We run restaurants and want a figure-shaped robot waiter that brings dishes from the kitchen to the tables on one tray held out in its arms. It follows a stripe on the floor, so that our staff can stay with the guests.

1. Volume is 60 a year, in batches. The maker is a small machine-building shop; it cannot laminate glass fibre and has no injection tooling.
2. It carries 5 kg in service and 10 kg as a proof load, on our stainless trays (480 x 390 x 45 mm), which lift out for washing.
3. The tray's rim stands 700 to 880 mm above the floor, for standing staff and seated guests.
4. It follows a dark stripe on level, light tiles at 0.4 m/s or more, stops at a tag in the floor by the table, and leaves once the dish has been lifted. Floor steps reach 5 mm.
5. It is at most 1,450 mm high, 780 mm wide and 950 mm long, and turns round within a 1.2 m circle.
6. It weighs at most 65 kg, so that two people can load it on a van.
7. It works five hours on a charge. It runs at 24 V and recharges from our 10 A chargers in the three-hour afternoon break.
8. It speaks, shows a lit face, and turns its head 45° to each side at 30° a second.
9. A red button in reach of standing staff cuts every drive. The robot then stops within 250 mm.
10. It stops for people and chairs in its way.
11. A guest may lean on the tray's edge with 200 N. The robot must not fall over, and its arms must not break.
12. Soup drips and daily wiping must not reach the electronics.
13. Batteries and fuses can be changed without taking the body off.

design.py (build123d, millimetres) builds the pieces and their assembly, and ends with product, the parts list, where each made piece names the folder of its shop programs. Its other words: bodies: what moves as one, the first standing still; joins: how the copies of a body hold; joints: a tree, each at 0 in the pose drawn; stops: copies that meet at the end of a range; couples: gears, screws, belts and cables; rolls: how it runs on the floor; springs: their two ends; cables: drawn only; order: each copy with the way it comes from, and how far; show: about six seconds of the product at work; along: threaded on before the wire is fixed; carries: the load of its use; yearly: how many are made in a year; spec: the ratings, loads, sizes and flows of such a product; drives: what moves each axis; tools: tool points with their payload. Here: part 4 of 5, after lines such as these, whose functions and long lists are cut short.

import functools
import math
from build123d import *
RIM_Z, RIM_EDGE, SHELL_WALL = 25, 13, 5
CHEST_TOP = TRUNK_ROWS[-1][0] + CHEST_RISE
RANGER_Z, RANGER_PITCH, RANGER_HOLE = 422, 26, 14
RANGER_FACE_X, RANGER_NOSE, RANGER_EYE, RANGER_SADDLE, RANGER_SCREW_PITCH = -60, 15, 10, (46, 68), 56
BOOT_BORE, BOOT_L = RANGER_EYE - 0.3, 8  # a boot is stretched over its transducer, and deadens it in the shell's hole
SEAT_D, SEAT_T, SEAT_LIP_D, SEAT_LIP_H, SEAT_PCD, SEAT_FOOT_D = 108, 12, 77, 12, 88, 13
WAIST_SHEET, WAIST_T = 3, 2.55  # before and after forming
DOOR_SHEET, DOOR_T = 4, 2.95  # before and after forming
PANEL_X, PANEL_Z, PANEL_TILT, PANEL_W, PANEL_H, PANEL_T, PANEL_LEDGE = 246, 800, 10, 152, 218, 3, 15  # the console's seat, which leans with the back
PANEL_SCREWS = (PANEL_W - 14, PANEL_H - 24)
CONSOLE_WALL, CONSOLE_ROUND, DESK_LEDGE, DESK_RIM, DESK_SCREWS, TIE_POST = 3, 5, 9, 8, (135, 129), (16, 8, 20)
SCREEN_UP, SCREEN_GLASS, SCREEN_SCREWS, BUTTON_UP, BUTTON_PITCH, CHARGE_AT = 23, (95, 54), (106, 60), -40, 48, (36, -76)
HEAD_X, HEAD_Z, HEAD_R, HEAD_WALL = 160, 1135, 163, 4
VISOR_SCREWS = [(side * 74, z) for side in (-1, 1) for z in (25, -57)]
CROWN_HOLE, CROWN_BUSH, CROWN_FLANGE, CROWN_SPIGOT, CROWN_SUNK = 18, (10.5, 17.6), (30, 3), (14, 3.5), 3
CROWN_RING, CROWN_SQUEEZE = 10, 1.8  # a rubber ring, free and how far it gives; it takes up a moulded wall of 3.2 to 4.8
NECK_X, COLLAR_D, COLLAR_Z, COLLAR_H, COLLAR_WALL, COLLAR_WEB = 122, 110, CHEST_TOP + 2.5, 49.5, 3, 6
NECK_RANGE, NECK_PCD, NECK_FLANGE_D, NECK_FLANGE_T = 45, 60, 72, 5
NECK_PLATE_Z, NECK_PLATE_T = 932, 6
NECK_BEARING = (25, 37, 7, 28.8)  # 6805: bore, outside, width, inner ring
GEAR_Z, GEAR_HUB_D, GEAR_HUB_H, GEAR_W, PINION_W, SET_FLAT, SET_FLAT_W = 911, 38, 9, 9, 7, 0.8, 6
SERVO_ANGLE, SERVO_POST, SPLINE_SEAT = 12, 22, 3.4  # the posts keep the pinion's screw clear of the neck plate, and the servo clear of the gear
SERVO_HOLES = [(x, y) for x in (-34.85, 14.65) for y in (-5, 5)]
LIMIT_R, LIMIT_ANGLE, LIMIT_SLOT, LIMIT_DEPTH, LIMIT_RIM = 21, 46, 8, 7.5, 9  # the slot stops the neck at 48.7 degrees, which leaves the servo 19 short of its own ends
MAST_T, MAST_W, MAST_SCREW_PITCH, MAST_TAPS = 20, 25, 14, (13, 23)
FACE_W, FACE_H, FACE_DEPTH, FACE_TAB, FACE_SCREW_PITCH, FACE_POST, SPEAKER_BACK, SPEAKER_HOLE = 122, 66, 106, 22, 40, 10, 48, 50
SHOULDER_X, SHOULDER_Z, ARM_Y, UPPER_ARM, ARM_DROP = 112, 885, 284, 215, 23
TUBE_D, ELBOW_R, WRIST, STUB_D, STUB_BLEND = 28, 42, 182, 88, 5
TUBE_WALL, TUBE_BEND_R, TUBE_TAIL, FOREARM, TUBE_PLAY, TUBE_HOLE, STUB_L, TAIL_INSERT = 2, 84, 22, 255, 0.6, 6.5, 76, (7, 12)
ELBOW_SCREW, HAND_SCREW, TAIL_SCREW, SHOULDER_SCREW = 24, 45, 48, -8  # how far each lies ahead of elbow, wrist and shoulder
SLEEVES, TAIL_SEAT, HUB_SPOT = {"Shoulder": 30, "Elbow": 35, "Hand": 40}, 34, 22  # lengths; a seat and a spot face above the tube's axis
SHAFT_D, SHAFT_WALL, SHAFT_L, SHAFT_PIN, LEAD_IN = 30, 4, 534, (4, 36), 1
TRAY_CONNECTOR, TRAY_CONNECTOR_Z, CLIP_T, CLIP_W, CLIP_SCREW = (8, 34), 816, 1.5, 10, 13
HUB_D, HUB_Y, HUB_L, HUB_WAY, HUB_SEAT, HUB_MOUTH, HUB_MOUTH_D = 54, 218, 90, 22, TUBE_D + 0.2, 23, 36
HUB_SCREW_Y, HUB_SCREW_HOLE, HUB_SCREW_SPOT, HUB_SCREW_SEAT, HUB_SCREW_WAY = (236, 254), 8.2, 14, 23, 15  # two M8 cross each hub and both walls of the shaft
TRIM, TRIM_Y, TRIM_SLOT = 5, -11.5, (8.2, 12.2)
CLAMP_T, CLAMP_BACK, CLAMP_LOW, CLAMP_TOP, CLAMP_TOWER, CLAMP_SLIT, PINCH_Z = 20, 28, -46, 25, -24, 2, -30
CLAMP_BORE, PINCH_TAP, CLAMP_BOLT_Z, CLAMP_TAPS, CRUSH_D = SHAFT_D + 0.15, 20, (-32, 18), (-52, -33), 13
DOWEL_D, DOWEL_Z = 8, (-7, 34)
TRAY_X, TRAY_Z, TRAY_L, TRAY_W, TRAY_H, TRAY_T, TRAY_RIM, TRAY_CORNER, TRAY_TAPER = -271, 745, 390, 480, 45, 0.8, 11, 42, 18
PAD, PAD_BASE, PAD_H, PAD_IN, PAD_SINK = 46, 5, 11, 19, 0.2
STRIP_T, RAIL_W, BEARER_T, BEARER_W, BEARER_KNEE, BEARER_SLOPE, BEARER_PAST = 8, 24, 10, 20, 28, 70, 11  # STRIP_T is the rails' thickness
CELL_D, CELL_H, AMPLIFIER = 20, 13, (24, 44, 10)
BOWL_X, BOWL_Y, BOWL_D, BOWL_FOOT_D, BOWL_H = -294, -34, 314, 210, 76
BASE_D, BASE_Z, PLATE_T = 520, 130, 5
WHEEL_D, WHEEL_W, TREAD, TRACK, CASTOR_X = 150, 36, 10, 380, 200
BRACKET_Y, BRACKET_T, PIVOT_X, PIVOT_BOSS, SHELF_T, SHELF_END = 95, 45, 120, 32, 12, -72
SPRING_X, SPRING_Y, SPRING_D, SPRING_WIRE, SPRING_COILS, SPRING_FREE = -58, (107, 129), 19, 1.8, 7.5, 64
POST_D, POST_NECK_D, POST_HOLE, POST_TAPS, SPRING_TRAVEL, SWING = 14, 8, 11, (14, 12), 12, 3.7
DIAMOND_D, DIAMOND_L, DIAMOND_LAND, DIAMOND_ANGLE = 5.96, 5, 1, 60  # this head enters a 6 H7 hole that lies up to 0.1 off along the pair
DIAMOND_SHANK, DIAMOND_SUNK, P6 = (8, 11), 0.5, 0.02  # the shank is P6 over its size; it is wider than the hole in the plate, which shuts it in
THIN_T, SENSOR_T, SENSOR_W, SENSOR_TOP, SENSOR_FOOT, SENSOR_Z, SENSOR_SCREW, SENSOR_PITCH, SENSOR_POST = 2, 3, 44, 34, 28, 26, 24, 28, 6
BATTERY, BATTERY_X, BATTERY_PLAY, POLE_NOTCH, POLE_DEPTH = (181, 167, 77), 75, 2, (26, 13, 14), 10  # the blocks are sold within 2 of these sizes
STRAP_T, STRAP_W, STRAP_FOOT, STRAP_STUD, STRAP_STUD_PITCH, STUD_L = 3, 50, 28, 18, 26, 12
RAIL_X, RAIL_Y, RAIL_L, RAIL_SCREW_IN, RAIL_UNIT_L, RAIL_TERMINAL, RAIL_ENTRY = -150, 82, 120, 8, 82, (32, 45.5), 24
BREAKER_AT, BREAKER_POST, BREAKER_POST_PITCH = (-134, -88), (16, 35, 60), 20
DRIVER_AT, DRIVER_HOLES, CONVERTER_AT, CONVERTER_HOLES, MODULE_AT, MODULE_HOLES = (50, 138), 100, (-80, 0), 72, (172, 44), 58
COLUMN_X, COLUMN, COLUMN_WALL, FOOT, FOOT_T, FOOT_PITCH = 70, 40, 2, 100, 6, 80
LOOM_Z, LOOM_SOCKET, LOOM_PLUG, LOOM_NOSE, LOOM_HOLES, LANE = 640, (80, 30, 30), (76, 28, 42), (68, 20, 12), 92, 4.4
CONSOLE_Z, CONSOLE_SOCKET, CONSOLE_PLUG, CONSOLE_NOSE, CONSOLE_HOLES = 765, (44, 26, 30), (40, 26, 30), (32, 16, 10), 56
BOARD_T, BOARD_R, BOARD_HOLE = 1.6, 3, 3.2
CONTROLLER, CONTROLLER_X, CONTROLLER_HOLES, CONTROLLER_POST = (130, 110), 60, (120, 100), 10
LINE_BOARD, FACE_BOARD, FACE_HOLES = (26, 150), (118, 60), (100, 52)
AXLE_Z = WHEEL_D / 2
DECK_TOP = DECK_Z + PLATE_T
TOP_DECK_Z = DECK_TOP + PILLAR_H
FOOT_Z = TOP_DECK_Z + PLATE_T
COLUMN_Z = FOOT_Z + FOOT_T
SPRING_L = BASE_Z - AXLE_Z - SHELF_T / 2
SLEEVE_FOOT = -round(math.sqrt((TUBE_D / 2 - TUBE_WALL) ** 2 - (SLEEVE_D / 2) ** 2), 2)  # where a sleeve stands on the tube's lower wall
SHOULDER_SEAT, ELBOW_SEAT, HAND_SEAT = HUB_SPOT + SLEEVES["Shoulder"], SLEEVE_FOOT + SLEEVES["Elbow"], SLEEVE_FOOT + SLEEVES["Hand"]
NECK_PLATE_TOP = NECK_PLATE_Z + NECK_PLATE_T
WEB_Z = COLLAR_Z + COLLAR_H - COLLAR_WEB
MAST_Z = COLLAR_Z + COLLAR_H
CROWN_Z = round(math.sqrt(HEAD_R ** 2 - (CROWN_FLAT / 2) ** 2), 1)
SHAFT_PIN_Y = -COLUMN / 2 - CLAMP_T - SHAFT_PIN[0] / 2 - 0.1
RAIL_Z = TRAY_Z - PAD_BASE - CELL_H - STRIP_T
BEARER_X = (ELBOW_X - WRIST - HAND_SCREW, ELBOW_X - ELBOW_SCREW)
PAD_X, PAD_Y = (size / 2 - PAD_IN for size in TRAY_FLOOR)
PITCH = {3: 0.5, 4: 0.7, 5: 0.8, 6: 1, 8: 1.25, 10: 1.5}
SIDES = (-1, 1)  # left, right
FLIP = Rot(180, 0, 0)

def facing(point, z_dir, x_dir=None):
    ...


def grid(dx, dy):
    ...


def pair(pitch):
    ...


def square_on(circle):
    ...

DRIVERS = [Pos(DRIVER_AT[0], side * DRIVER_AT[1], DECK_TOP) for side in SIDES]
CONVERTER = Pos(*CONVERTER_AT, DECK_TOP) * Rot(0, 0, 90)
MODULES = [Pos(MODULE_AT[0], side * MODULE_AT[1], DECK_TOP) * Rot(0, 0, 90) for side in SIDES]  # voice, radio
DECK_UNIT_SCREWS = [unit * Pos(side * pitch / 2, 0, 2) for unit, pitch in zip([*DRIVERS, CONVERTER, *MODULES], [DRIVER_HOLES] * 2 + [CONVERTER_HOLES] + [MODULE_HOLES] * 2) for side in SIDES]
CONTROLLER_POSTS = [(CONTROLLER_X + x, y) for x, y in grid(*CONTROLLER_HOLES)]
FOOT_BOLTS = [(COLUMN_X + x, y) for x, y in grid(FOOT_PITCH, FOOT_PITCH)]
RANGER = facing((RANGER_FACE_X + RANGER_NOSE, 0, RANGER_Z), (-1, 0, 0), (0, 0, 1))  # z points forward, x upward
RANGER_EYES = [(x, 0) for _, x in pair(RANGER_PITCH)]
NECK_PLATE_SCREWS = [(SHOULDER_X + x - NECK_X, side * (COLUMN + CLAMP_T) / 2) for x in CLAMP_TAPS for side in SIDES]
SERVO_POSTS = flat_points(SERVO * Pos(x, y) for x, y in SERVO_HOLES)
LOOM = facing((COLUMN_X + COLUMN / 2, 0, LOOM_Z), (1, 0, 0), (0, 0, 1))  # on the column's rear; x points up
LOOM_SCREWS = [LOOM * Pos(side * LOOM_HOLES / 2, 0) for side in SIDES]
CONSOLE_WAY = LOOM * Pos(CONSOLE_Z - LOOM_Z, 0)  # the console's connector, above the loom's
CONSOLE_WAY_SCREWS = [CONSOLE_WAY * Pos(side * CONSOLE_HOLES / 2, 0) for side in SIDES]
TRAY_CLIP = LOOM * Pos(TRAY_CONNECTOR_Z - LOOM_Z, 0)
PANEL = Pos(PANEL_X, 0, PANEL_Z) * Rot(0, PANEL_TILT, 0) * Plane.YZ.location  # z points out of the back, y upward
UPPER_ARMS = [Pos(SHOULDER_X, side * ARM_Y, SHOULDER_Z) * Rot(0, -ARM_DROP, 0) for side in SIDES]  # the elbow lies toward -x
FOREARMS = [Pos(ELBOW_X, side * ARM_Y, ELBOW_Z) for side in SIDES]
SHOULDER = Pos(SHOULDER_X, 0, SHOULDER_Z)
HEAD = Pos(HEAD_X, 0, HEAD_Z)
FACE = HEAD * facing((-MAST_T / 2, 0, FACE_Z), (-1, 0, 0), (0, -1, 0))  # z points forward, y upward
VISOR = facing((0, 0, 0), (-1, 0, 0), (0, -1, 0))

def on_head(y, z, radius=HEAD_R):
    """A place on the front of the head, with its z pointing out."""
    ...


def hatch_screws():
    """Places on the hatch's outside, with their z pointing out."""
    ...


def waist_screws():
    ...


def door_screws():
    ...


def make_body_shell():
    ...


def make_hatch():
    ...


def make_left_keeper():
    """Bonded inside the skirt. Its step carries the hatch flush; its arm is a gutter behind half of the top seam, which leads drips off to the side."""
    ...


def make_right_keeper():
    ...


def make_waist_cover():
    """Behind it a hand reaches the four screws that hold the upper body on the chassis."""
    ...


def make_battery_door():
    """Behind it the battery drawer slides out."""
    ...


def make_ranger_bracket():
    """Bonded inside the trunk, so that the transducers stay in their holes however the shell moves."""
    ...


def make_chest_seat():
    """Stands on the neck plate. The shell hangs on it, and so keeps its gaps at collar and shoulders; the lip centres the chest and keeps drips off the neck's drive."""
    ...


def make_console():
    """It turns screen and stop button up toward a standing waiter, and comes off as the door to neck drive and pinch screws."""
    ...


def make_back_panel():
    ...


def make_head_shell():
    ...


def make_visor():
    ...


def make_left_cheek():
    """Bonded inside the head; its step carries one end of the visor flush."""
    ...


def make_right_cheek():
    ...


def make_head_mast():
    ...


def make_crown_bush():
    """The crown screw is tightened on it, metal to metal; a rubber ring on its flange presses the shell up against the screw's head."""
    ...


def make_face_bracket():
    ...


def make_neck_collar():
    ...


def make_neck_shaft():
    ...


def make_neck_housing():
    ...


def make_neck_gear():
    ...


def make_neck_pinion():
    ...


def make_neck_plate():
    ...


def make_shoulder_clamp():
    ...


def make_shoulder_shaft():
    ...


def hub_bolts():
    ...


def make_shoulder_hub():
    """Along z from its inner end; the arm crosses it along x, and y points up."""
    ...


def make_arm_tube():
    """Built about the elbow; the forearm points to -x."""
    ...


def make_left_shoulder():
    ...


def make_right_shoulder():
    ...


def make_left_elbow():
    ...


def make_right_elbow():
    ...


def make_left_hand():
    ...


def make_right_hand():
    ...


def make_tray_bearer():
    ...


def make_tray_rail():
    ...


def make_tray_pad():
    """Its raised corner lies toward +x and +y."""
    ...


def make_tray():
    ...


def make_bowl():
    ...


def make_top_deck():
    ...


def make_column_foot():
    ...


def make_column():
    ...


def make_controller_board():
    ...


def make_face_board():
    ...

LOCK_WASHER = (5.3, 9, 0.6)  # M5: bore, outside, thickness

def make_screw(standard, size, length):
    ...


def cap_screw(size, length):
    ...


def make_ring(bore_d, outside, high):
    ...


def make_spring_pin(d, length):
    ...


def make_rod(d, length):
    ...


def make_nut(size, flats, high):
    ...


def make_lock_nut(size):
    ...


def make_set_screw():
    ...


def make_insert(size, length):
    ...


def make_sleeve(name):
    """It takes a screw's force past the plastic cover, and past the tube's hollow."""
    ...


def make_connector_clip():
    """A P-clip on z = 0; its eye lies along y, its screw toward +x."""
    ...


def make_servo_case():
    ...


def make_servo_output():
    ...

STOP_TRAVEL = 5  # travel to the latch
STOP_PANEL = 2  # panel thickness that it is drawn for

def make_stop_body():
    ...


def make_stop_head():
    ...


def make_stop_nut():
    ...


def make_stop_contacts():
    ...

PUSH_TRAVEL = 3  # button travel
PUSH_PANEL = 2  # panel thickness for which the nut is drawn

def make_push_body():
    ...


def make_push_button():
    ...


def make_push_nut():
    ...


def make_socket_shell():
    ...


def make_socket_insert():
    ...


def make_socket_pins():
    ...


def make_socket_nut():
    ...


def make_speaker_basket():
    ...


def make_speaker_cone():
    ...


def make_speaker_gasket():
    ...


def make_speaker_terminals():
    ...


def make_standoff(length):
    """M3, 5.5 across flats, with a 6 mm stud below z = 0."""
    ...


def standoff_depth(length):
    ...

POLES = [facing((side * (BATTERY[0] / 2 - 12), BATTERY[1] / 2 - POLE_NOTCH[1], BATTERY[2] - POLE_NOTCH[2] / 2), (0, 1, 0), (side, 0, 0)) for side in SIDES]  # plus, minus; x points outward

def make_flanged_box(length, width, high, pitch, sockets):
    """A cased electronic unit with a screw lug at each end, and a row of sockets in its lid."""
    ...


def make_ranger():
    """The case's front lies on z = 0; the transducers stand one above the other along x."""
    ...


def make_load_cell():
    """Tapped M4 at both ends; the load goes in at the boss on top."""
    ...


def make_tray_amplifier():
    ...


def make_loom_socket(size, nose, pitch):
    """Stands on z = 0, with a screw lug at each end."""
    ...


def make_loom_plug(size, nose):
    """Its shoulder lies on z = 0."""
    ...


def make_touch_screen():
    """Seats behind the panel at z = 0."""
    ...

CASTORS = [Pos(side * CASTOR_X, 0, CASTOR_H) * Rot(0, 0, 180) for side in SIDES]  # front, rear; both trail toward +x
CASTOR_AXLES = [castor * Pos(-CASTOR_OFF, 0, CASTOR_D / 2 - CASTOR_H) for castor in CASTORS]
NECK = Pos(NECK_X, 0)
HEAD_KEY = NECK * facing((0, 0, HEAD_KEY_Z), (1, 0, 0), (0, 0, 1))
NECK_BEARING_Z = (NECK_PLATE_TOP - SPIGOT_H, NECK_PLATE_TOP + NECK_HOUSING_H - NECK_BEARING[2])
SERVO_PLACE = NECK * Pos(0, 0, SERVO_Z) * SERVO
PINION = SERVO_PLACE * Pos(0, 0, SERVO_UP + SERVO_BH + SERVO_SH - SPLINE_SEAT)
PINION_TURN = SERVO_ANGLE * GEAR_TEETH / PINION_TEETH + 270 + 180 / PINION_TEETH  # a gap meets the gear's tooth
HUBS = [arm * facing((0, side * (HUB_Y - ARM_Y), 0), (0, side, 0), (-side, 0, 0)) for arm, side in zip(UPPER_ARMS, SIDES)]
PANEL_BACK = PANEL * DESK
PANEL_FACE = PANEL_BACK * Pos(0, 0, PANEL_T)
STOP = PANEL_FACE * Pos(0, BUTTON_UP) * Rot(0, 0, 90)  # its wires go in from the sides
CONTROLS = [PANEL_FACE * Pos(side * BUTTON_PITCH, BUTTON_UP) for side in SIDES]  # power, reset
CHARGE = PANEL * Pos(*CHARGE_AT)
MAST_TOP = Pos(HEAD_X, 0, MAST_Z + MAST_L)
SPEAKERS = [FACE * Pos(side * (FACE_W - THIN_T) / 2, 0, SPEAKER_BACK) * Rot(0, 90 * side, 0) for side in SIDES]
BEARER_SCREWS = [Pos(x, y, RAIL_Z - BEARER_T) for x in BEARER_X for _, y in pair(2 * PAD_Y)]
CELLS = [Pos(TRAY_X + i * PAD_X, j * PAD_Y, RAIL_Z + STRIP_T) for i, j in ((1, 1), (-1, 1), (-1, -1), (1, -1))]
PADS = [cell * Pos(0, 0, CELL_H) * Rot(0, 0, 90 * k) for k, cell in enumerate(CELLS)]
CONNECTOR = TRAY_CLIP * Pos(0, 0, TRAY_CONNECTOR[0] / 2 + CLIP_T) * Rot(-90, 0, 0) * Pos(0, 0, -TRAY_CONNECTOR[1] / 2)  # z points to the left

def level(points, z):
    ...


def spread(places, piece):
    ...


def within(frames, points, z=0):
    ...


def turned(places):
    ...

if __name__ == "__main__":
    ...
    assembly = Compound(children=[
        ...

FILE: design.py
        *spread(DRIVERS, make_flanged_box(88, 60, 24, DRIVER_HOLES, 3)),  # Motor driver
        CONVERTER * make_flanged_box(60, 46, 22, CONVERTER_HOLES, 2),  # Converter-1
        MODULES[0] * make_flanged_box(46, 40, 14, MODULE_HOLES, 2),  # Voice player-1
        MODULES[1] * make_flanged_box(46, 40, 14, MODULE_HOLES, 1),  # Radio-1
        *spread(DECK_UNIT_SCREWS, make_screw("ISO7380", 4, 8)),  # Unit screw
        *spread(level(CONTROLLER_POSTS, DECK_TOP), make_standoff(CONTROLLER_POST)),  # Controller standoff
        Pos(CONTROLLER_X, 0, DECK_TOP + CONTROLLER_POST) * make_controller_board(),  # Controller board-1
        *spread(level(CONTROLLER_POSTS, DECK_TOP + CONTROLLER_POST + BOARD_T), make_screw("ISO7045", 3, 6)),  # Controller screw
        Pos(0, 0, TOP_DECK_Z) * make_top_deck(),  # Top deck-1

        Pos(COLUMN_X, 0, FOOT_Z) * make_column_foot(),  # Column foot-1
        Pos(COLUMN_X, 0, COLUMN_Z) * make_column(),  # Column-1
        LOOM * make_loom_socket(LOOM_SOCKET, LOOM_NOSE, LOOM_HOLES),  # Loom socket-1
        *spread(within(LOOM_SCREWS + CONSOLE_WAY_SCREWS, [(0, 0)], 2), make_screw("TAPPING", 3.5, 9.5)),  # Loom screw
        LOOM * Pos(0, 0, LOOM_SOCKET[2]) * make_loom_plug(LOOM_PLUG, LOOM_NOSE),  # Loom plug-1
        CONSOLE_WAY * make_loom_socket(CONSOLE_SOCKET, CONSOLE_NOSE, CONSOLE_HOLES),  # Console socket-1
        CONSOLE_WAY * Pos(0, 0, CONSOLE_SOCKET[2]) * make_loom_plug(CONSOLE_PLUG, CONSOLE_NOSE),  # Console plug-1
        *spread(level(FOOT_BOLTS, COLUMN_Z), cap_screw(8, 25)),  # Foot bolt
        *spread(turned(level(FOOT_BOLTS, TOP_DECK_Z)), make_lock_nut(8)),  # Foot nut
        *spread([SHOULDER * Pos(0, y) * Rot(90, 0, 0) for y in (-COLUMN / 2, COLUMN / 2 + CLAMP_T)], make_shoulder_clamp()),  # Shoulder clamp
        *spread([Pos(COLUMN_X, COLUMN / 2, SHOULDER_Z + z) * Rot(90, 0, 0) for z in CLAMP_BOLT_Z], make_ring(8.4, CRUSH_D, COLUMN)),  # Column spacer
        *spread([Pos(COLUMN_X, -COLUMN / 2 - CLAMP_T, SHOULDER_Z + z) * Rot(90, 0, 0) for z in CLAMP_BOLT_Z], cap_screw(8, 90)),  # Clamp bolt
        *spread([Pos(COLUMN_X, COLUMN / 2 + CLAMP_T, SHOULDER_Z + z) * Rot(-90, 0, 0) for z in CLAMP_BOLT_Z], make_lock_nut(8)),  # Clamp nut
        *spread([Pos(COLUMN_X, COLUMN / 2 + CLAMP_T, SHOULDER_Z + z) * Rot(90, 0, 0) for z in DOWEL_Z], make_rod(DOWEL_D, COLUMN + 2 * CLAMP_T)),  # Clamp dowel
        *spread([SHOULDER * Pos(CLAMP_BACK, y, PINCH_Z) * Rot(0, 90, 0) for _, y in pair(COLUMN + CLAMP_T)], cap_screw(8, 45)),  # Pinch screw

        NECK * Pos(0, 0, NECK_PLATE_Z) * make_neck_plate(),  # Neck plate-1
        *spread(within([NECK], NECK_PLATE_SCREWS, NECK_PLATE_TOP), cap_screw(5, 16)),  # Neck plate screw
        NECK * Pos(0, 0, NECK_PLATE_TOP) * make_neck_housing(),  # Neck housing-1
        *spread(within([NECK], square_on(NECK_PCD), NECK_PLATE_TOP + NECK_FLANGE_T), cap_screw(5, 10)),  # Neck housing screw
        *spread([NECK * Pos(0, 0, z) for z in NECK_BEARING_Z], make_ring(NECK_BEARING[0], NECK_BEARING[3], NECK_BEARING[2])),  # Neck bearing inner ring
        *spread([NECK * Pos(0, 0, z) for z in NECK_BEARING_Z], make_ring(NECK_BEARING[3] + 0.2, *NECK_BEARING[1:3])),  # Neck bearing outer ring
        NECK * Pos(0, 0, GEAR_Z) * make_neck_shaft(),  # Neck shaft-1
        NECK * Pos(0, 0, GEAR_Z) * make_neck_gear(),  # Neck gear-1
        NECK * facing((0, SET_FLAT - NECK_BEARING[0] / 2 - 6, GEAR_Z + GEAR_HUB_H / 2), (0, -1, 0)) * make_set_screw(),  # Gear set screw-1
        *spread(turned(within([NECK], SERVO_POSTS, NECK_PLATE_Z)), make_standoff(SERVO_POST)),  # Servo standoff
        SERVO_PLACE * make_servo_case(),  # Neck servo-1
        SERVO_PLACE * Rot(0, 0, PINION_TURN) * make_servo_output(),  # Servo output-1
        *spread(turned(within([SERVO_PLACE], SERVO_HOLES)), make_screw("ISO7045", 3, 8)),  # Servo screw
        PINION * Rot(0, 0, PINION_TURN) * make_neck_pinion(),  # Neck pinion-1
        PINION * Pos(0, 0, PINION_W) * make_ring(3.2, 9, 0.8),  # Pinion washer-1
        PINION * Pos(0, 0, PINION_W + 0.8) * make_screw("ISO7045", 3, 8),  # Pinion screw-1

        NECK * Pos(0, 0, NECK_PLATE_TOP) * make_chest_seat(),  # Chest seat-1
        make_body_shell(),  # Body shell-1
        *spread(within([NECK], square_on(SEAT_PCD), CHEST_TOP), make_ring(4.3, 9, 0.8)),  # Chest washer
        *spread(within([NECK], square_on(SEAT_PCD), CHEST_TOP + 0.8), cap_screw(4, 30)),  # Chest screw
        make_ranger_bracket(),  # Ranger bracket-1
        RANGER * make_ranger(),  # Ranger-1
        *spread(within([RANGER], RANGER_EYES, RANGER_NOSE - BOOT_L), make_ring(BOOT_BORE, RANGER_HOLE, BOOT_L)),  # Ranger boot
        *spread(turned(within([RANGER], pair(RANGER_SCREW_PITCH), -2)), make_screw("TAPPING", 2.9, 9.5)),  # Ranger screw
        *spread(waist_screws(), make_insert(4, SHELL_WALL)),  # Waist insert
        make_waist_cover(),  # Waist cover-1
        *spread(within(waist_screws(), [(0, 0)], WAIST_T), make_screw("ISO7380", 4, 8)),  # Waist screw
        *spread(door_screws(), make_insert(4, SHELL_WALL)),  # Door insert
        make_battery_door(),  # Battery door-1
        *spread(within(door_screws(), [(0, 0)], DOOR_T), make_screw("ISO7380", 4, 8)),  # Door screw
        *spread(within([PANEL], grid(*PANEL_SCREWS)), make_insert(4, SHELL_WALL)),  # Panel insert
        make_left_keeper(),  # Left keeper-1
        make_right_keeper(),  # Right keeper-1
        make_hatch(),  # Hatch-1
        *spread(hatch_screws(), make_screw("TAPPING", 2.9, 9.5)),  # Hatch screw
        PANEL * make_console(),  # Console-1
        PANEL_BACK * make_back_panel(),  # Back panel-1
        *spread(within([PANEL_FACE], grid(*DESK_SCREWS)), make_screw("TAPPING", 2.9, 9.5)),  # Desk screw
        *spread(within([PANEL], grid(*PANEL_SCREWS), PANEL_T), make_screw("ISO7380", 4, 8)),  # Panel screw
        PANEL_BACK * Pos(0, SCREEN_UP) * make_touch_screen(),  # Touch screen-1
        *spread(within([PANEL_FACE * Pos(0, SCREEN_UP)], grid(*SCREEN_SCREWS)), make_screw("ISO7380", 3, 8)),  # Screen screw
        STOP * make_stop_body(),  # Stop button body-1
        STOP * make_stop_head(),  # Stop button head-1
        STOP * Pos(0, 0, STOP_PANEL - PANEL_T) * make_stop_nut(),  # Stop button nut-1
        STOP * make_stop_contacts(),  # Stop button contacts-1
        CONTROLS[0] * make_push_body(),  # Power switch body-1
        CONTROLS[0] * make_push_button(),  # Power switch button-1
        CONTROLS[0] * Pos(0, 0, PUSH_PANEL - PANEL_T) * make_push_nut(),  # Power switch nut-1
        CONTROLS[1] * make_push_body(),  # Reset switch body-1
        CONTROLS[1] * make_push_button(),  # Reset switch button-1
        CONTROLS[1] * Pos(0, 0, PUSH_PANEL - PANEL_T) * make_push_nut(),  # Reset switch nut-1
        CHARGE * make_socket_shell(),  # Charge socket shell-1
        CHARGE * make_socket_insert(),  # Charge socket insert-1
        CHARGE * make_socket_pins(),  # Charge socket pins-1
        CHARGE * Pos(0, 0, PANEL_T - 2) * make_socket_nut(),  # Charge socket nut-1

        SHOULDER * make_shoulder_shaft(),  # Shoulder shaft-1
        SHOULDER * Pos(SHAFT_D / 2, TRIM_Y) * Rot(0, 90, 0) * cap_screw(8, 40),  # Trim screw-1
        SHOULDER * Pos(0, SHAFT_PIN_Y) * Rot(0, 90, 0) * make_spring_pin(*SHAFT_PIN),  # Shaft pin-1
        CONNECTOR * make_rod(*TRAY_CONNECTOR),  # Tray connector-1
        TRAY_CLIP * make_connector_clip(),  # Connector clip-1
        TRAY_CLIP * Pos(CLIP_SCREW, 0, 2 * CLIP_T) * make_screw("TAPPING", 3.5, 9.5),  # Clip screw-1
        *spread(HUBS, make_shoulder_hub()),  # Shoulder hub
        *spread(within([hub * bolt for hub in HUBS for bolt in hub_bolts()], [(0, 0)], HUB_SCREW_SEAT - HUB_D / 2), cap_screw(8, 50)),  # Hub screw
        UPPER_ARMS[0] * make_left_shoulder(),  # Left shoulder-1
        UPPER_ARMS[1] * make_right_shoulder(),  # Right shoulder-1
        *spread(within(UPPER_ARMS, [(-SHOULDER_SCREW, 0)], SHOULDER_SEAT), cap_screw(6, 80)),  # Shoulder screw
        *spread(within(UPPER_ARMS, [(-SHOULDER_SCREW, 0)], HUB_SPOT), make_sleeve("Shoulder")),  # Shoulder sleeve
        *spread(within(FOREARMS, [(-ELBOW_SCREW, 0)], SLEEVE_FOOT), make_sleeve("Elbow")),  # Elbow sleeve
        *spread(within(FOREARMS, [(-WRIST - HAND_SCREW, 0)], SLEEVE_FOOT), make_sleeve("Hand")),  # Hand sleeve
        *spread(within(UPPER_ARMS, [(-TAIL_SCREW, 0)], TAIL_SEAT), make_insert(6, TAIL_INSERT[1])),  # Tail insert
        *spread(within(UPPER_ARMS, [(-TAIL_SCREW, 0)], TAIL_SEAT), cap_screw(6, 25)),  # Tail screw
        *spread(FOREARMS, make_arm_tube()),  # Arm tube
        FOREARMS[0] * make_left_elbow(),  # Left elbow-1
        FOREARMS[1] * make_right_elbow(),  # Right elbow-1
        FOREARMS[0] * Pos(-WRIST, 0) * make_left_hand(),  # Left hand-1
        FOREARMS[1] * Pos(-WRIST, 0) * make_right_hand(),  # Right hand-1
        *spread(within(FOREARMS, [(-ELBOW_SCREW, 0)], ELBOW_SEAT), cap_screw(6, 45)),  # Elbow screw
        *spread(within(FOREARMS, [(-WRIST - HAND_SCREW, 0)], HAND_SEAT), cap_screw(6, 50)),  # Hand screw
        *spread([Pos(x, 0, RAIL_Z) * Rot(0, 0, 90) for x in BEARER_X], make_tray_bearer()),  # Tray bearer
        *spread([Pos(TRAY_X, y, RAIL_Z) for _, y in pair(2 * PAD_Y)], make_tray_rail()),  # Tray rail
        *spread(turned(BEARER_SCREWS), make_ring(*LOCK_WASHER)),  # Bearer washer
        *spread(within(turned(BEARER_SCREWS), [(0, 0)], LOCK_WASHER[2]), cap_screw(5, 16)),  # Bearer screw
        *spread(PADS, make_tray_pad()),  # Tray pad
        *spread(within(PADS, [(0, 0)], PAD_BASE - PAD_SINK), make_screw("ISO10642", 4, 10)),  # Pad screw
        *spread(CELLS, make_load_cell()),  # Tray sensor
        *spread(turned(within(CELLS, [(0, 0)], PAD_SINK - STRIP_T)), make_screw("ISO10642", 4, 12)),  # Tray sensor screw
        Pos(BEARER_X[0], 0, RAIL_Z) * make_tray_amplifier(),  # Tray amplifier-1
        Pos(BEARER_X[0], 0, RAIL_Z - BEARER_T) * FLIP * make_screw("ISO7380", 4, 14),  # Amplifier screw-1
        Pos(TRAY_X, 0, TRAY_Z) * make_tray(),  # Tray-1
        Pos(BOWL_X, BOWL_Y, TRAY_Z + TRAY_T) * make_bowl(),  # Bowl-1

        NECK * Pos(0, 0, COLLAR_Z) * make_neck_collar(),  # Neck collar-1
        *spread(within([NECK], square_on(NECK_PCD), MAST_Z), cap_screw(5, 12)),  # Collar screw
        NECK * Pos(-LIMIT_R, 0, MAST_Z) * cap_screw(6, 20),  # Limit screw-1
        HEAD_KEY * Pos(0, 0, COLLAR_D / 2) * cap_screw(6, 12),  # Head key screw-1
        HEAD_KEY * Pos(0, 0, math.sqrt((COLLAR_D / 2 - COLLAR_WALL) ** 2 - 5 ** 2)) * FLIP * make_nut(6, 10, 5.2),  # Head key nut-1
        Pos(HEAD_X, 0, MAST_Z) * make_head_mast(),  # Head mast-1
        *spread(turned(within([Pos(HEAD_X, 0)], pair(MAST_SCREW_PITCH), WEB_Z)), make_screw("ISO10642", 5, 16)),  # Mast screw
        HEAD * make_head_shell(),  # Head shell-1
        HEAD * VISOR * make_left_cheek(),  # Left cheek-1
        HEAD * VISOR * make_right_cheek(),  # Right cheek-1
        MAST_TOP * make_crown_bush(),  # Crown bush-1
        MAST_TOP * Pos(0, 0, CROWN_FLANGE[1]) * make_ring(CROWN_HOLE, CROWN_FLANGE[0], CROWN_RING),  # Crown ring-1
        HEAD * Pos(0, 0, CROWN_Z) * make_screw("ISO10642", 10, 35),  # Crown screw-1
        FACE * make_face_bracket(),  # Face bracket-1
        *spread(within([FACE], pair(FACE_SCREW_PITCH), THIN_T), make_screw("ISO7380", 4, 12)),  # Face bracket screw
        *spread(SPEAKERS, make_speaker_basket()),  # Speaker basket
        *spread(SPEAKERS, make_speaker_cone()),  # Speaker cone
        *spread(SPEAKERS, make_speaker_gasket()),  # Speaker gasket
        *spread(SPEAKERS, make_speaker_terminals()),  # Speaker terminals
        *spread(within([FACE], grid(*FACE_HOLES), FACE_DEPTH), make_standoff(FACE_POST)),  # Face standoff
        *spread(turned(within([FACE], grid(*FACE_HOLES), FACE_DEPTH - THIN_T)), make_nut(3, 5.5, 2.4)),  # Face nut
        FACE * Pos(0, 0, FACE_DEPTH + FACE_POST) * make_face_board(),  # Face board-1
        *spread(within([FACE], grid(*FACE_HOLES), FACE_DEPTH + FACE_POST + BOARD_T), make_screw("ISO7045", 3, 6)),  # Face screw
        HEAD * VISOR * make_visor(),  # Visor-1
        *spread([HEAD * on_head(y, z) for y, z in VISOR_SCREWS], make_screw("TAPPING", 2.9, 9.5)),  # Visor screw
    ])


# ---------------------------------------------------------------- product

def named(piece, first, last=None):
    """Names of copies: the first so many, or from first to last."""
    return [f"{piece}-{k}" for k in (range(1, first + 1) if last is None else range(first, last + 1))]


def half_of(piece, side, count=1):
    """The copies of a piece that belong to the left (0) or right (1) side."""
    return named(piece, side * count + 1, (side + 1) * count)


def made(name, material, finish, **more):
    return {name: {"folder": name.lower().replace(" ", "_"), "material": material, "finish": finish, **more}}


def unit(sold_as, material, finish, grams, **more):
    return {"bought": sold_as, "material": material, "finish": finish, "grams": grams, **more}


def thread(d, start, end, at=(0, 0), male=False, pitch=None):
    return {"male": male, "d": d, "pitch": pitch or PITCH[d], "from": [*at, start], "to": [*at, end]}


def standoff(length):
    return unit(f"male-female hexagon standoff M3 x {length} + 6, 5.5 across flats, brass", "brass", "brass", round(0.19 * length + 0.3, 1),
                threads=[thread(3, -0.75, -6, male=True), thread(3, length, length - standoff_depth(length))])


def push_switch(action):
    sold_as = f"panel push button 22 mm, flush, 5 A, {action}"
    return {"body": unit(sold_as, STAINLESS, "stainless steel", 28.8, threads=[thread(22, 0, -16, male=True, pitch=1)]), "button": unit(sold_as, STAINLESS, "stainless steel", 4.8),
            "nut": unit(sold_as, "nickel brass", "nickel", 5, threads=[thread(22, -2, -5, pitch=1)])}


def put(copies, way=(0, 0, 1), travel=40):
    return {"put": [copies] if isinstance(copies, str) else copies, "from": list(way), "travel": travel}


def normal_of(place):
    return tuple(round(v, 5) for v in Plane(place).z_dir)


def point(place, x=0, y=0, z=0):
    return [round(v, 2) for v in (place * Pos(x, y, z)).position]


UP, DOWN, AHEAD, BEHIND, LEFT, RIGHT = (0, 0, 1), (0, 0, -1), (-1, 0, 0), (1, 0, 0), (0, -1, 0), (0, 1, 0)
SIDE_NAMES = ("left", "right")
SILVER, STEEL, ALUMINIUM, SHEET_ALUMINIUM, STAINLESS = "#b7b9c1 paint", "mild steel S235", "aluminium 6061-T6", "aluminium 5052-H32", "stainless steel 304"
FREE_STEEL = "free-cutting steel 11SMnPb30"
GEARMOTOR = "brushless gear motor 24 V 60 W, 3000 rpm, 50:1, 5 N m, 80 mm square, Hall sensors"
WHEEL = "polyurethane drive wheel 150 x 36, bore 15 with 5 mm keyway"
CASTOR = "swivel castor, top plate 77 x 67, 75 x 25 polyurethane, 75 kg"
SERVO_UNIT = "hobby servo standard 60 g, serial bus, 270 deg, 2 N m at 5 V, position and current feedback, overload cut-off"
STOP_UNIT = "emergency stop button 22 mm, 40 mm head, twist release, 2 NC"
SOCKET_UNIT = "GX aviation connector, 20 mm panel socket, 3 pins, 250 V, 10 A"
LOOM_UNIT = "latching loom connector, 35 poles, 13 A, surface housing and plug"
CONSOLE_UNIT = "latching loom connector, 20 poles, 13 A, surface housing and plug"
BATTERY_UNIT = "keyed battery connector, 2 poles, 50 A, touch-proof, both halves"
SPEAKER_UNIT = "small loudspeaker 57 x 17, 4 ohm, 1 W"
SPEAKER_PARTS = ("Speaker basket", "Speaker cone", "Speaker gasket", "Speaker terminals")

SCREWS = {
    "ISO4762 M8x20": ["Castor screw", "Pillar screw", "Deck screw"], "ISO4762 M8x25": ["Foot bolt"], "ISO4762 M8x35": ["Beam screw"], "ISO4762 M8x45": ["Pinch screw"], "ISO4762 M8x90": ["Clamp bolt"],
    "ISO4762 M8x50": ["Hub screw"], "ISO4762 M6x12": ["Head key screw"], "ISO4762 M6x14": ["Wheel screw"], "ISO4762 M6x16": ["Post screw"],
    "ISO4762 M6x20": ["Limit screw", "Hanger screw"], "ISO4762 M6x40": ["Skid screw"], "ISO4762 M5x8": ["Sensor screw", "Power rail screw", "Chock screw", "Drawer screw", "Pole lug screw"],
    "ISO4762 M5x10": ["Skirt screw", "Stop screw", "Neck housing screw", "Breaker rail screw"], "ISO4762 M5x12": ["Collar screw"],
    "ISO4762 M5x16": ["Bearer screw", "Breaker post screw", "Housing screw", "Neck plate screw", "Pole fuse screw"], "ISO4762 M5x55": ["Gearmotor screw"],
    "ISO4762 M4x30": ["Chest screw"], "ISO10642 M6x20": ["Riser screw"], "ISO10642 M5x16": ["Mast screw"], "ISO10642 M4x10": ["Pad screw"], "ISO10642 M4x12": ["Tray sensor screw"],
    "ISO4026 M4x6": ["Gear set screw"], "TAPPING 2.9x9.5": ["Hatch screw", "Visor screw", "Ranger screw", "Desk screw"], "TAPPING 3.5x9.5": ["Loom screw", "Clip screw"],
    "ISO7380 M4x8": ["Unit screw", "Waist screw", "Door screw", "Panel screw"], "ISO7380 M4x14": ["Amplifier screw"], "ISO7380 M4x12": ["Face bracket screw"], "ISO7380 M3x8": ["Screen screw"],
    "ISO7045 M3x6": ["Controller screw", "Resistor screw", "Face screw"], "ISO7045 M3x8": ["Line screw", "Reader screw", "Servo screw", "Pinion screw"], "ISO7045 M3x16": ["Battery socket screw"],
    "ISO7040 M8": ["Foot nut", "Clamp nut"], "ISO7040 M6": ["Skid nut"], "ISO4032 M6": ["Head key nut"], "ISO4032 M5": ["Strap nut"], "ISO4032 M3": ["Line nut", "Face nut"], "DIN6799 9": ["Pivot clip"],
    "INSERT M4x5": ["Panel insert", "Waist insert", "Door insert"], "INSERT M6x12": ["Tail insert"], "ISO2338 8x80": ["Clamp dowel"], "ISO2338 6x14": ["Hanger dowel"],
    "ISO7089 M4": ["Chest washer"], "ISO7089 M8": ["Deck washer"],
    "BEARING 6202": ["Wheel bearing inner ring", "Wheel bearing outer ring"], "BEARING 6805": ["Neck bearing inner ring", "Neck bearing outer ring"],
}
BLACK_SCREWS = {"Shoulder screw": "ISO4762 M6x80", "Tail screw": "ISO4762 M6x25", "Elbow screw": "ISO4762 M6x45", "Hand screw": "ISO4762 M6x50", "Crown screw": "ISO10642 M10x35"}

PIECES = {
    **made("Body shell", "PA6", SILVER), **made("Head shell", "PA6", SILVER), **made("Hatch", "ABS", SILVER),
    **made("Visor", "acrylic", "#1a0a0c plastic"),
    **made("Back panel", SHEET_ALUMINIUM, SILVER), **made("Console", "PA12", SILVER), **made("Neck collar", ALUMINIUM, SILVER),
    **{name: entry for side in ("Left", "Right") for part in ("shoulder", "elbow", "hand") for name, entry in made(f"{side} {part}", "PA12", SILVER).items()},
    **{name: entry for side in ("Left", "Right") for part in ("keeper", "cheek") for name, entry in made(f"{side} {part}", "PA12", "black plastic").items()},
    **made("Arm tube", STAINLESS, "chrome"), **made("Tray bearer", STAINLESS, "stainless steel"), **made("Tray rail", STAINLESS, "stainless steel"),
    **made("Tray pad", "ABS", "black plastic"), **made("Shoulder shaft", STEEL, "zinc steel"), **made("Shoulder hub", ALUMINIUM, "aluminium"),
    **made("Shoulder clamp", ALUMINIUM, "aluminium"), **made("Neck plate", SHEET_ALUMINIUM, "aluminium"), **made("Neck housing", ALUMINIUM, "aluminium"),
    **made("Neck shaft", ALUMINIUM, "aluminium"), **made("Neck gear", ALUMINIUM, "aluminium"), **made("Neck pinion", "brass C360", "brass"),
    **made("Head mast", ALUMINIUM, "aluminium"), **made("Crown bush", ALUMINIUM, "aluminium"), **made("Face bracket", SHEET_ALUMINIUM, "aluminium"),
    **made("Base plate", STEEL, "dark grey paint"), **made("Middle deck", SHEET_ALUMINIUM, "aluminium"), **made("Top deck", SHEET_ALUMINIUM, "aluminium"),
    **made("Deck pillar", FREE_STEEL, "zinc steel"), **made("Column", STEEL, "dark grey paint"), **made("Column foot", STEEL, "dark grey paint"),
    **made("Castor riser", ALUMINIUM, "aluminium"), **made("Skirt bracket", SHEET_ALUMINIUM, "aluminium"), **made("Skid", "PA6", "black plastic"), **made("Skid bush", "brass C360", "brass"),
    **made("Sensor bracket", SHEET_ALUMINIUM, "aluminium"), **made("Ranger bracket", "PA12", "black plastic"),
    **made("Battery tray", SHEET_ALUMINIUM, "aluminium"), **made("Battery strap", SHEET_ALUMINIUM, "aluminium"), **made("Battery chock", STEEL, "zinc steel"),
    **made("Motor bracket", ALUMINIUM, "aluminium"), **made("Bearing housing", ALUMINIUM, "aluminium"), **made("Axle", "steel C45", "blackened steel"),
    **made("Coupling", "steel C45", "blackened steel"), **made("Pivot pin", "steel C45", "blackened steel"), **made("Pivot hanger", ALUMINIUM, "aluminium"),
    **made("Guide post", FREE_STEEL, "zinc steel"), **made("Wheel spring", "spring steel", "zinc steel"),
    **made("Controller board", "FR4", "green"), **made("Line board", "FR4", "green"), **made("Face board", "FR4", "black"),
    **made("Cross beam", ALUMINIUM, "aluminium"), **made("Breaker post", ALUMINIUM, "aluminium"), **made("Waist cover", "ABS", SILVER), **made("Battery door", "ABS", SILVER),
    **made("Chest seat", "PA12", "black plastic"), **made("Line guard", "PA12", "black plastic"),
    **{name: {"bought": standard} for standard, names in SCREWS.items() for name in names},
    **{name: {"bought": standard, "finish": "blackened steel"} for name, standard in BLACK_SCREWS.items()},
    "Gearmotor": unit(GEARMOTOR, "aluminium", "black paint", 1800), "Gearmotor shaft": unit(GEARMOTOR, "steel", "steel", 60),
    "Wheel centre": unit(WHEEL, "aluminium", "aluminium", 380), "Wheel tyre": unit(WHEEL, "rubber", "#c8601e rubber", 180),
    "Castor plate": unit(CASTOR, "zinc steel", "zinc steel", 153), "Castor fork": unit(CASTOR, "zinc steel", "zinc steel", 194), "Castor wheel": unit(CASTOR, "rubber", "grey", 87),
    "Key": unit("parallel key DIN6885 A 5 x 5 x 16, steel C45", "steel", "steel", 3),
    "Pivot bush": unit("flanged plain bush 12 x 14 x 12, flange 20, plastic", "filled pa6 with solid lubricant", "dark grey plastic", 1),
    "Wheel washer": unit("large or penny washer M6, 25 x 1.5, zinc steel", "zinc steel", "zinc steel", 5),
    "Stop washer": unit("large or penny washer ISO7093 M5, 15 x 1, zinc steel", "zinc steel", "zinc steel", 1),
    "Pinion washer": unit("large or penny washer ISO7093 M3, 9 x 0.8, zinc steel", "zinc steel", "zinc steel", 0.4),
    "Grommet": unit("rubber grommet with one low lip, hole 30, bore 24, for 5 mm plate", "rubber", "black rubber", 4),
    "Crown ring": unit("rubber washer 18 x 30 x 10, EPDM, 50 Shore A", "rubber", "black rubber", 5),
    "Trim screw": unit("socket head cap screw DIN 912 M8 x 40, threaded to the head, zinc steel", "zinc steel", "zinc steel", 20, threads=[thread(8, 0, -40, male=True)]),
    "Shaft pin": unit("slotted spring pin ISO 8752, 4 x 36", "spring steel", "blackened steel", 2),
    "Hanger diamond pin": unit(f"diamond locating pin with small head, shank {DIAMOND_SHANK[0]} p6 x {DIAMOND_SHANK[1]}, head {DIAMOND_D} x {DIAMOND_L}, hardened steel", "steel", "steel", 5),
    "Ranger boot": unit("silicone decoupling ring for a 10 mm ultrasonic transducer, 9.7 x 14 x 8", "silicone", "black rubber", 0.7),
    "Column spacer": unit("plain steel spacer M8 x 40, outside 13", "zinc steel", "zinc steel", 24),
    "Connector clip": unit("P-clip for 8 mm cable, 10 wide, nylon", "pa6", "black plastic", 1),
    **{f"{name} sleeve": unit(f"plain steel spacer M6 x {length}, outside 10", "zinc steel", "zinc steel", round(0.36 * length)) for name, length in SLEEVES.items()},
    **{f"{name} washer": unit("ribbed lock washer M5, 9 x 0.6", "spring steel", "blackened steel", 0.2) for name in ("Skirt", "Sensor", "Bearer")},
    "Line standoff": standoff(SENSOR_POST), "Controller standoff": standoff(CONTROLLER_POST), "Face standoff": standoff(FACE_POST), "Servo standoff": standoff(SERVO_POST),
    "Battery": unit("sealed lead-acid battery 12 V 20 Ah, cyclic, 10 A charge, 181 x 77 x 167, M5 poles", "ABS", "black plastic", 5900,
                    threads=[{**thread(5, 0, 0), "from": point(pole), "to": point(pole, z=-POLE_DEPTH)} for pole in POLES]),
    "Pole fuse": unit("bolt-on battery terminal fuse 30 A 58 V, breaks 2000 A, insulated, M5", "pa6", "red plastic", 8),
    "Pole lug": unit("crimp ring terminal M5 for 4 mm2, tinned copper", "copper", "tin", 2),
    "Battery socket": unit(BATTERY_UNIT, "PC", "grey plastic", 35), "Battery plug": unit(BATTERY_UNIT, "PC", "grey plastic", 35),
    "Battery foam": unit("self-adhesive closed-cell EPDM foam pad 50 x 50 x 10", "foam", "black rubber", 4),
    "Strap stud": unit("flush-head self-clinching stud M5 x 12, zinc steel", "zinc steel", "zinc steel", 2, threads=[thread(5, THIN_T, STUD_L, male=True)]),
    **{name: unit(f"mounting rail EN 60715 35 x 7.5, {length} long", "zinc steel", "zinc steel", round(0.33 * length)) for name, length in (("Power rail", RAIL_L), ("Breaker rail", BREAKER_POST[2]))},
    "Breaker": unit("DC circuit breaker 1 pole 20 A 60 V, rail mount", "pa6", "white plastic", 110),
    "Fuse holder": unit("fuse holder 10 x 38, rail mount, with 5 A fuse", "pa6", "white plastic", 60),
    "Charge fuse holder": unit("fuse holder 10 x 38, rail mount, with 15 A fuse", "pa6", "white plastic", 60),
    "Contactor": unit("contactor relay 1 NO + 1 NC 25 A, coil 24 V DC with diode, rail mount", "pa6", "light grey plastic", 200),
    "Charge diode": unit("blocking diode module 15 A 60 V, rail mount", "pa6", "green plastic", 60),
    "Terminal block": unit("distribution terminal block 1 pole, 8 ways on one bar, 40 A, rail mount", "pa6", "blue plastic", 80),
    "Brake resistor": unit("aluminium-clad wirewound resistor 4.7 ohm 25 W, 125 W for 5 s", "aluminium", "brass", 15),
    "Loom socket": unit(LOOM_UNIT, "pa6", "black plastic", 60), "Loom plug": unit(LOOM_UNIT, "pa6", "black plastic", 70),
    "Console socket": unit(CONSOLE_UNIT, "pa6", "black plastic", 30), "Console plug": unit(CONSOLE_UNIT, "pa6", "black plastic", 30),
    "Motor driver": unit("brushless motor driver 24 V 8 A, Hall inputs, PWM speed", "aluminium", "black paint", 170),
    "Converter": unit("DC converter 24 V to 5 V, 6 A, common minus, potted", "aluminium", "aluminium", 110),
    "Voice player": unit("voice player module 5 V, serial, 2 x 1 W amplifier", "ABS", "black plastic", 30),
    "Radio": unit("radio modem 433 MHz 5 V, serial, inside aerial", "ABS", "blue plastic", 30),
    "Tag reader": unit("RFID tag reader 125 kHz 5 V, Wiegand, potted", "ABS", "black plastic", 45, threads=[thread(3, 0, -8, at) for at in pair(SENSOR_PITCH)]),
    "Ranger": unit("ultrasonic range sensor 40 kHz 5 V, two 10 mm transducers, cased", "ABS", "black plastic", 20),
    "Tray sensor": unit("in-line load cell 20 x 13, 20 kg, full bridge, M4 at both ends", "stainless steel", "stainless steel", 22, threads=[thread(4, 0, 6), thread(4, CELL_H, CELL_H - 6)]),
    "Tray amplifier": unit("summing amplifier for four load cells, 5 V, plug-in leads, potted", "ABS", "black plastic", 18, threads=[thread(4, 0, 5)]),
    "Tray connector": unit("in-line connector 3 poles, keyed and latching, 8 x 34 when mated", "pa6", "black plastic", 3),
    "Neck servo": unit(SERVO_UNIT, "pa6, glass-filled", "black plastic", 59), "Servo output": unit(SERVO_UNIT, "brass", "brass", 1.2, threads=[thread(3, 15.4, 10.6)]),
    "Speaker basket": unit(SPEAKER_UNIT, "zinc steel", "zinc steel", 48.9), "Speaker cone": unit(SPEAKER_UNIT, "paper or polyester film", "black", 0.65, flexible=True),
    "Speaker gasket": unit(SPEAKER_UNIT, "grey board", "grey", 0.5), "Speaker terminals": unit(SPEAKER_UNIT, "epoxy board with solder pads", "green", 0.13),
    "Touch screen": unit("serial touch screen 4.3 inch 5 V, cased", "ABS", "#14204a plastic", 120, threads=[thread(3, 0, -7, at) for at in grid(*SCREEN_SCREWS)]),
    "Stop button body": unit(STOP_UNIT, "pa6", "yellow plastic", 14, threads=[thread(22, -0.5, -13, male=True, pitch=1.5)]),
    "Stop button head": unit(STOP_UNIT, "pa6", "red plastic", 14), "Stop button contacts": unit(STOP_UNIT, "pa6", "grey plastic", 28),
    "Stop button nut": unit(STOP_UNIT, "pa6", "grey plastic", 4, threads=[thread(22, -8, -2, pitch=1.5)]),
    **{f"{name} switch {part}": entry for name, action in (("Power", "latching, lit 24 V"), ("Reset", "momentary, lit 5 V")) for part, entry in push_switch(action).items()},
    "Charge socket shell": unit(SOCKET_UNIT, "zinc alloy, nickel plated", "nickel", 14.9, threads=[thread(20, 0, 13, male=True, pitch=1)]),
    "Charge socket insert": unit(SOCKET_UNIT, "phenolic", "black plastic", 2.4), "Charge socket pins": unit(SOCKET_UNIT, "brass, silver plated", "brass", 2.3),
    "Charge socket nut": unit(SOCKET_UNIT, "brass, nickel plated", "nickel", 2.4, threads=[thread(20, 2, 4, pitch=1)]),
    "Tray": unit("stainless serving tray 480 x 390 x 45, 0.8 mm, rolled rim", STAINLESS, "chrome", 1450),
    "Bowl": unit("melamine serving bowl 314 x 76", "melamine", "white plastic", 520, prop=True),
}

BODIES, JOINTS, JOINS, STOPS, SPRINGS, DRIVE_UNITS = {"chassis": ["Base plate-1"], "swing": ["Cross beam-1", *named("Beam screw", 4)]}, [], [], [], [], []
JOINTS += [{"name": "swing", "type": "hinge", "on": "chassis", "moves": "swing", "at": [PIVOT_X, -BRACKET_Y - BRACKET_T / 2, AXLE_Z], "axis": RIGHT, "range": [-SWING, SWING]}]
for k, (side, name) in enumerate(zip(SIDES, SIDE_NAMES)):
    mine = lambda piece, count=1: half_of(piece, k, count)
    swing, wheel, out, inward = "swing", f"{name} wheel", (0, side, 0), (0, -side, 0)
    inner_rings, outer_rings, keys = mine("Wheel bearing inner ring", 2), mine("Wheel bearing outer ring", 2), mine("Key", 3)
    (bracket,), (axle,), (motor,), (shaft,) = mine("Motor bracket"), mine("Axle"), mine("Gearmotor"), mine("Gearmotor shaft")
    BODIES[swing] += [bracket, motor, *mine("Pivot bush", 2), *mine("Gearmotor screw", 4), *mine("Bearing housing"), *mine("Housing screw", 4), *outer_rings]
    BODIES[wheel] = [axle, shaft, *keys, *inner_rings, *mine("Coupling"), *mine("Wheel centre"), *mine("Wheel tyre"), *mine("Wheel washer"), *mine("Wheel screw")]
    JOINTS += [{"name": wheel, "type": "hinge", "on": swing, "moves": wheel, "at": [0, side * TRACK / 2, AXLE_Z], "axis": LEFT}]
    # The bushes come 0.1 over their H7 bore, and are drawn as fitted
    JOINS += [[ring, axle, "press"] for ring in inner_rings] + [[bush, bracket, "press"] for bush in mine("Pivot bush", 2)]
    STOPS += [{"joint": swing, "at": SWING, "between": [bracket, mine("Guide post", 2)[0]]}, {"joint": swing, "at": -SWING, "between": [bracket, mine("Stop washer", 2)[0]]}]
    SPRINGS += [{"copy": copy, "from": ["chassis", [SPRING_X, side * y, BASE_Z]], "to": [swing, [SPRING_X, side * y, BASE_Z - SPRING_L]]} for copy, y in zip(mine("Wheel spring", 2), SPRING_Y)]
    DRIVE_UNITS += [
        {"group": f"{name} axle", "steps": [put(axle), put([inner_rings[0], outer_rings[0]], inward), put([inner_rings[1], outer_rings[1]], out, 50),
                                           put(keys[1], BEHIND, 10), put(mine("Coupling"), inward)]},
        {"group": f"{name} motor", "steps": [put([motor, shaft]), put(keys[0], BEHIND, 10)]},
        {"group": f"{name} drive", "steps": [
            put(mine("Bearing housing")), put(f"@{name} axle", inward, 80), put(bracket, inward, 60), put(mine("Housing screw", 4), out),
            put(mine("Pivot bush", 2)[0], inward, 15), put(mine("Pivot bush", 2)[1], out, 15), put(f"@{name} motor", inward), put(mine("Gearmotor screw", 4), inward, 60),
            put(keys[2], BEHIND, 10), put(mine("Wheel centre") + mine("Wheel tyre"), out), put(mine("Wheel washer"), out, 10), put(mine("Wheel screw"), out, 20)]},
    ]
for k, (end, castor, axle) in enumerate(zip(("front", "rear"), CASTORS, CASTOR_AXLES)):
    BODIES[f"{end} castor"], BODIES[f"{end} castor wheel"] = half_of("Castor fork", k), half_of("Castor wheel", k)
    JOINTS += [{"name": f"{end} castor", "type": "hinge", "on": "chassis", "moves": f"{end} castor", "at": point(castor, z=-10), "axis": UP},
               {"name": f"{end} castor wheel", "type": "hinge", "on": f"{end} castor", "moves": f"{end} castor wheel", "at": point(axle), "axis": LEFT}]

COVERS = [f"{side} {part}-1" for part in ("shoulder", "elbow", "hand") for side in ("Left", "Right")]
BODIES["arms"] = ["Shoulder shaft-1", "Trim screw-1", "Shaft pin-1", *[copy for name in SLEEVES for copy in named(f"{name} sleeve", 2)],
                  *COVERS, "Tray amplifier-1", "Amplifier screw-1", "Tray-1", "Bowl-1",
                  *[copy for piece in ("Shoulder hub", "Shoulder screw", "Tail insert", "Tail screw", "Elbow screw", "Hand screw", "Arm tube", "Tray bearer", "Tray rail")
                    for copy in named(piece, 2)],
                  *[copy for piece in ("Hub screw", "Bearer screw", "Bearer washer", "Tray pad", "Pad screw", "Tray sensor", "Tray sensor screw") for copy in named(piece, 4)]]
BODIES["head"] = ["Neck shaft-1", "Neck gear-1", "Gear set screw-1", "Neck collar-1", "Head mast-1", "Head shell-1", "Left cheek-1", "Right cheek-1", "Crown bush-1", "Crown ring-1", "Crown screw-1",
                  "Limit screw-1", "Head key screw-1", "Head key nut-1", "Face bracket-1", "Face board-1", "Visor-1",
                  *[copy for piece in ("Neck bearing inner ring", "Mast screw", "Face bracket screw", *SPEAKER_PARTS) for copy in named(piece, 2)],
                  *[copy for piece in ("Collar screw", "Face standoff", "Face nut", "Face screw", "Visor screw") for copy in named(piece, 4)]]
BODIES["neck pinion"] = ["Servo output-1", "Neck pinion-1", "Pinion washer-1", "Pinion screw-1"]
BODIES["stop button"], BODIES["power button"], BODIES["reset button"] = ["Stop button head-1"], ["Power switch button-1"], ["Reset switch button-1"]
JOINTS += [
    {"name": "shoulder trim", "type": "hinge", "on": "chassis", "moves": "arms", "at": point(SHOULDER), "axis": RIGHT, "range": [-TRIM, TRIM], "holds_by": ["Shoulder clamp-1", "Shoulder shaft-1"]},
    {"name": "neck", "type": "hinge", "on": "chassis", "moves": "head", "at": point(NECK, z=CHEST_TOP), "axis": UP, "range": [-NECK_RANGE, NECK_RANGE]},
    {"name": "neck pinion", "type": "hinge", "on": "chassis", "moves": "neck pinion", "at": point(PINION), "axis": UP},
    *[{"name": name, "type": "slide", "on": "chassis", "moves": name, "at": point(place, z=2), "axis": normal_of(place * FLIP), "range": [0, travel]}
      for name, place, travel in (("stop button", STOP, STOP_TRAVEL), ("power button", CONTROLS[0], PUSH_TRAVEL), ("reset button", CONTROLS[1], PUSH_TRAVEL))],
]
STOPS += [{"joint": "shoulder trim", "at": side * TRIM, "between": ["Trim screw-1", "Column-1"]} for side in SIDES]
JOINS += [
    ["Column-1", "Column foot-1", "weld"],  # MIG fillet all round
    ["Charge socket insert-1", "Charge socket shell-1", "press"],  # as it is sold
    ["Bowl-1", "Tray-1", "rests"], *[["Tray-1", pad, "rests"] for pad in named("Tray pad", 4)],
    *[[f"{side} {part}-1", shell, "glue"] for side in ("Left", "Right") for part, shell in (("keeper", "Body shell-1"), ("cheek", "Head shell-1"))],
    ["Ranger bracket-1", "Body shell-1", "glue"], *[[speaker, "Face bracket-1", "glue"] for speaker in named("Speaker gasket", 2)],
    *[[f"{name} sleeve-{k + 1}", COVERS[2 * j + k], "glue"] for j, name in enumerate(SLEEVES) for k in range(2)],  # silicone, which a pull parts
    *[[ring, "Neck shaft-1", "press"] for ring in named("Neck bearing inner ring", 2)],
    *[[ring, "Neck housing-1", "press"] for ring in named("Neck bearing outer ring", 2)],
    ["Shaft pin-1", "Shoulder shaft-1", "press"],  # 4.5 across when free, and drawn as fitted
    *[[dowel, clamp, "press"] for dowel in named("Clamp dowel", 2) for clamp in named("Shoulder clamp", 2)],  # m6 in H7
    *[[dowel, seat, "press"] for k in range(2) for dowel in half_of("Hanger dowel", k) for seat in (*half_of("Pivot hanger", k), "Base plate-1")],  # m6 in H7
    *[[pin, hanger, "press"] for pin, hanger in zip(named("Hanger diamond pin", 2), named("Pivot hanger", 2))],  # p6 in H7, with its lands fore and aft; the head slips into the plate
    *[[stud, "Battery tray-1", "press"] for stud in named("Strap stud", 4)],  # its head is clinched flush into the sheet; drawn plain
    *[[foam, "Battery strap-1", "glue"] for foam in named("Battery foam", 4)],
    *[[boot, "Ranger-1", "press"] for boot in named("Ranger boot", 2)],
    *[[insert, "Body shell-1", "press"] for insert in named("Waist insert", 4) + named("Door insert", 4) + named("Panel insert", 4)],
    *[[insert, cover, "press"] for insert, cover in zip(named("Tail insert", 2), COVERS)],
    ["Tray connector-1", "Connector clip-1", "clamp"],
    *[[device, "Power rail-1", "snap"] for device in ("Contactor-1", "Charge diode-1", "Terminal block-1")],
    *[[device, "Breaker rail-1", "snap"] for device in ("Breaker-1", "Fuse holder-1", "Charge fuse holder-1")],
]

ARM_UP, ARM_OUT, PANEL_OUT, PANEL_IN = normal_of(UPPER_ARMS[0]), normal_of(UPPER_ARMS[0] * Rot(0, -90, 0)), normal_of(PANEL), normal_of(PANEL * FLIP)
ARM_DOWN, DESK_OUT, DESK_IN = normal_of(UPPER_ARMS[0] * FLIP), normal_of(PANEL_BACK), normal_of(PANEL_BACK * FLIP)
# Screws in metal that have no lock washer or lock nut get medium thread lock; the neck's gears and the pivot pins get grease, the chest seat's lip a bead of silicone.
# Service: breaker and fuses face the hatch. Behind the battery door, with its plug pulled and two screws out, the drawer slides out with both blocks.
#   The console draws out 0.2 m on its leads' loop, and unplugs; behind it lie the neck's drive, the pinch screws, the loom plug and the tray's connector.
#   The face lies behind the visor, and drives, castors and floor sensors open under the skirt. Only for a repair of the boards is the upper body lifted off,
#   with the loom plug pulled and the four upper deck screws taken out through the waist opening; the pillars' pilots find its place again.
ORDER = [
    put("Base plate-1"), put(named("Grommet", 2), UP, 15), put(named("Deck pillar", 4)), put(named("Pillar screw", 4), DOWN),
    put("Breaker post-1"), put(named("Breaker post screw", 2), DOWN), put(named("Castor riser", 2), DOWN), put(named("Riser screw", 4)),
    put(named("Guide post", 4), DOWN), put(named("Post screw", 4)), put(named("Wheel spring", 4), DOWN, 80),
    *[{"group": f"{name} hanger", "steps": [put(half_of("Pivot hanger", k)), put(half_of("Hanger dowel", k) + half_of("Hanger diamond pin", k), UP, 15)]} for k, name in enumerate(SIDE_NAMES)],
    put("@left hanger", DOWN), put("@right hanger", DOWN), put(named("Hanger screw", 4)),
    *DRIVE_UNITS, put("@left drive", DOWN, 120), put("@right drive", DOWN, 120),
    put("Pivot pin-1", LEFT, 70), put("Pivot pin-2", RIGHT, 70), put(named("Pivot clip", 2), AHEAD, 15), put(named("Stop washer", 4), DOWN), put(named("Stop screw", 4), DOWN),
    put("Cross beam-1", DOWN), put(named("Beam screw", 4), DOWN),  # tightened while both brackets lie on their stop washers
    *[{"group": f"{end} line sensor", "steps": [put(half_of("Sensor bracket", k)), put(half_of("Line standoff", k, 2), DOWN), put(half_of("Line nut", k, 2), UP, 10),
                                                put(half_of("Line board", k), DOWN), put(half_of("Line guard", k), DOWN), put(half_of("Line screw", k, 2), DOWN)]}
      for k, end in enumerate(("front", "rear"))],
    {"group": "reader", "steps": [put("Sensor bracket-3"), put("Tag reader-1", DOWN), put(named("Reader screw", 2))]},
    put(["@front line sensor"], DOWN, 130), put(["@rear line sensor"], DOWN, 130), put(["@reader"], DOWN), put(named("Sensor washer", 6), DOWN), put(named("Sensor screw", 6), DOWN),
    *[put([f"Castor {part}-{k}" for part in ("plate", "fork", "wheel")], DOWN) for k in (1, 2)],
    *[{"put": named("Castor screw", 8)[k::2], "path": [[0, 0, -22], [0, -side * 30, 0], [0, 0, -90]]} for k, side in enumerate(SIDES)],
    put(named("Skirt bracket", 4), DOWN), put(named("Skirt washer", 8), DOWN), put(named("Skirt screw", 8), DOWN),
    put(named("Skid", 4), DOWN), put(named("Skid bush", 4), DOWN), put(named("Skid screw", 4), DOWN, 50), put(named("Skid nut", 4), UP, 15),
    put(named("Battery chock", 4)), put(named("Chock screw", 8)), put("Brake resistor-1"), put(named("Resistor screw", 2)),
    put("Breaker rail-1", AHEAD), put(named("Breaker rail screw", 2), AHEAD), *[put(device, AHEAD) for device in ("Fuse holder-1", "Breaker-1", "Charge fuse holder-1")],
    put("Power rail-1"), put(named("Power rail screw", 2)), *[put(device) for device in ("Contactor-1", "Charge diode-1", "Terminal block-1")],
    {"group": "electronics", "steps": [
        put("Middle deck-1"), put(named("Grommet", 3, 4), UP, 15), put(named("Deck pillar", 5, 8)), put(named("Pillar screw", 5, 8), DOWN),
        put([*named("Motor driver", 2), "Converter-1", "Voice player-1", "Radio-1"]), put(named("Unit screw", 10)),
        put(named("Controller standoff", 4)), put("Controller board-1", UP, 100), put(named("Controller screw", 4))]},
    put("@electronics"), put(named("Deck washer", 4), UP, 10), put(named("Deck screw", 4)),
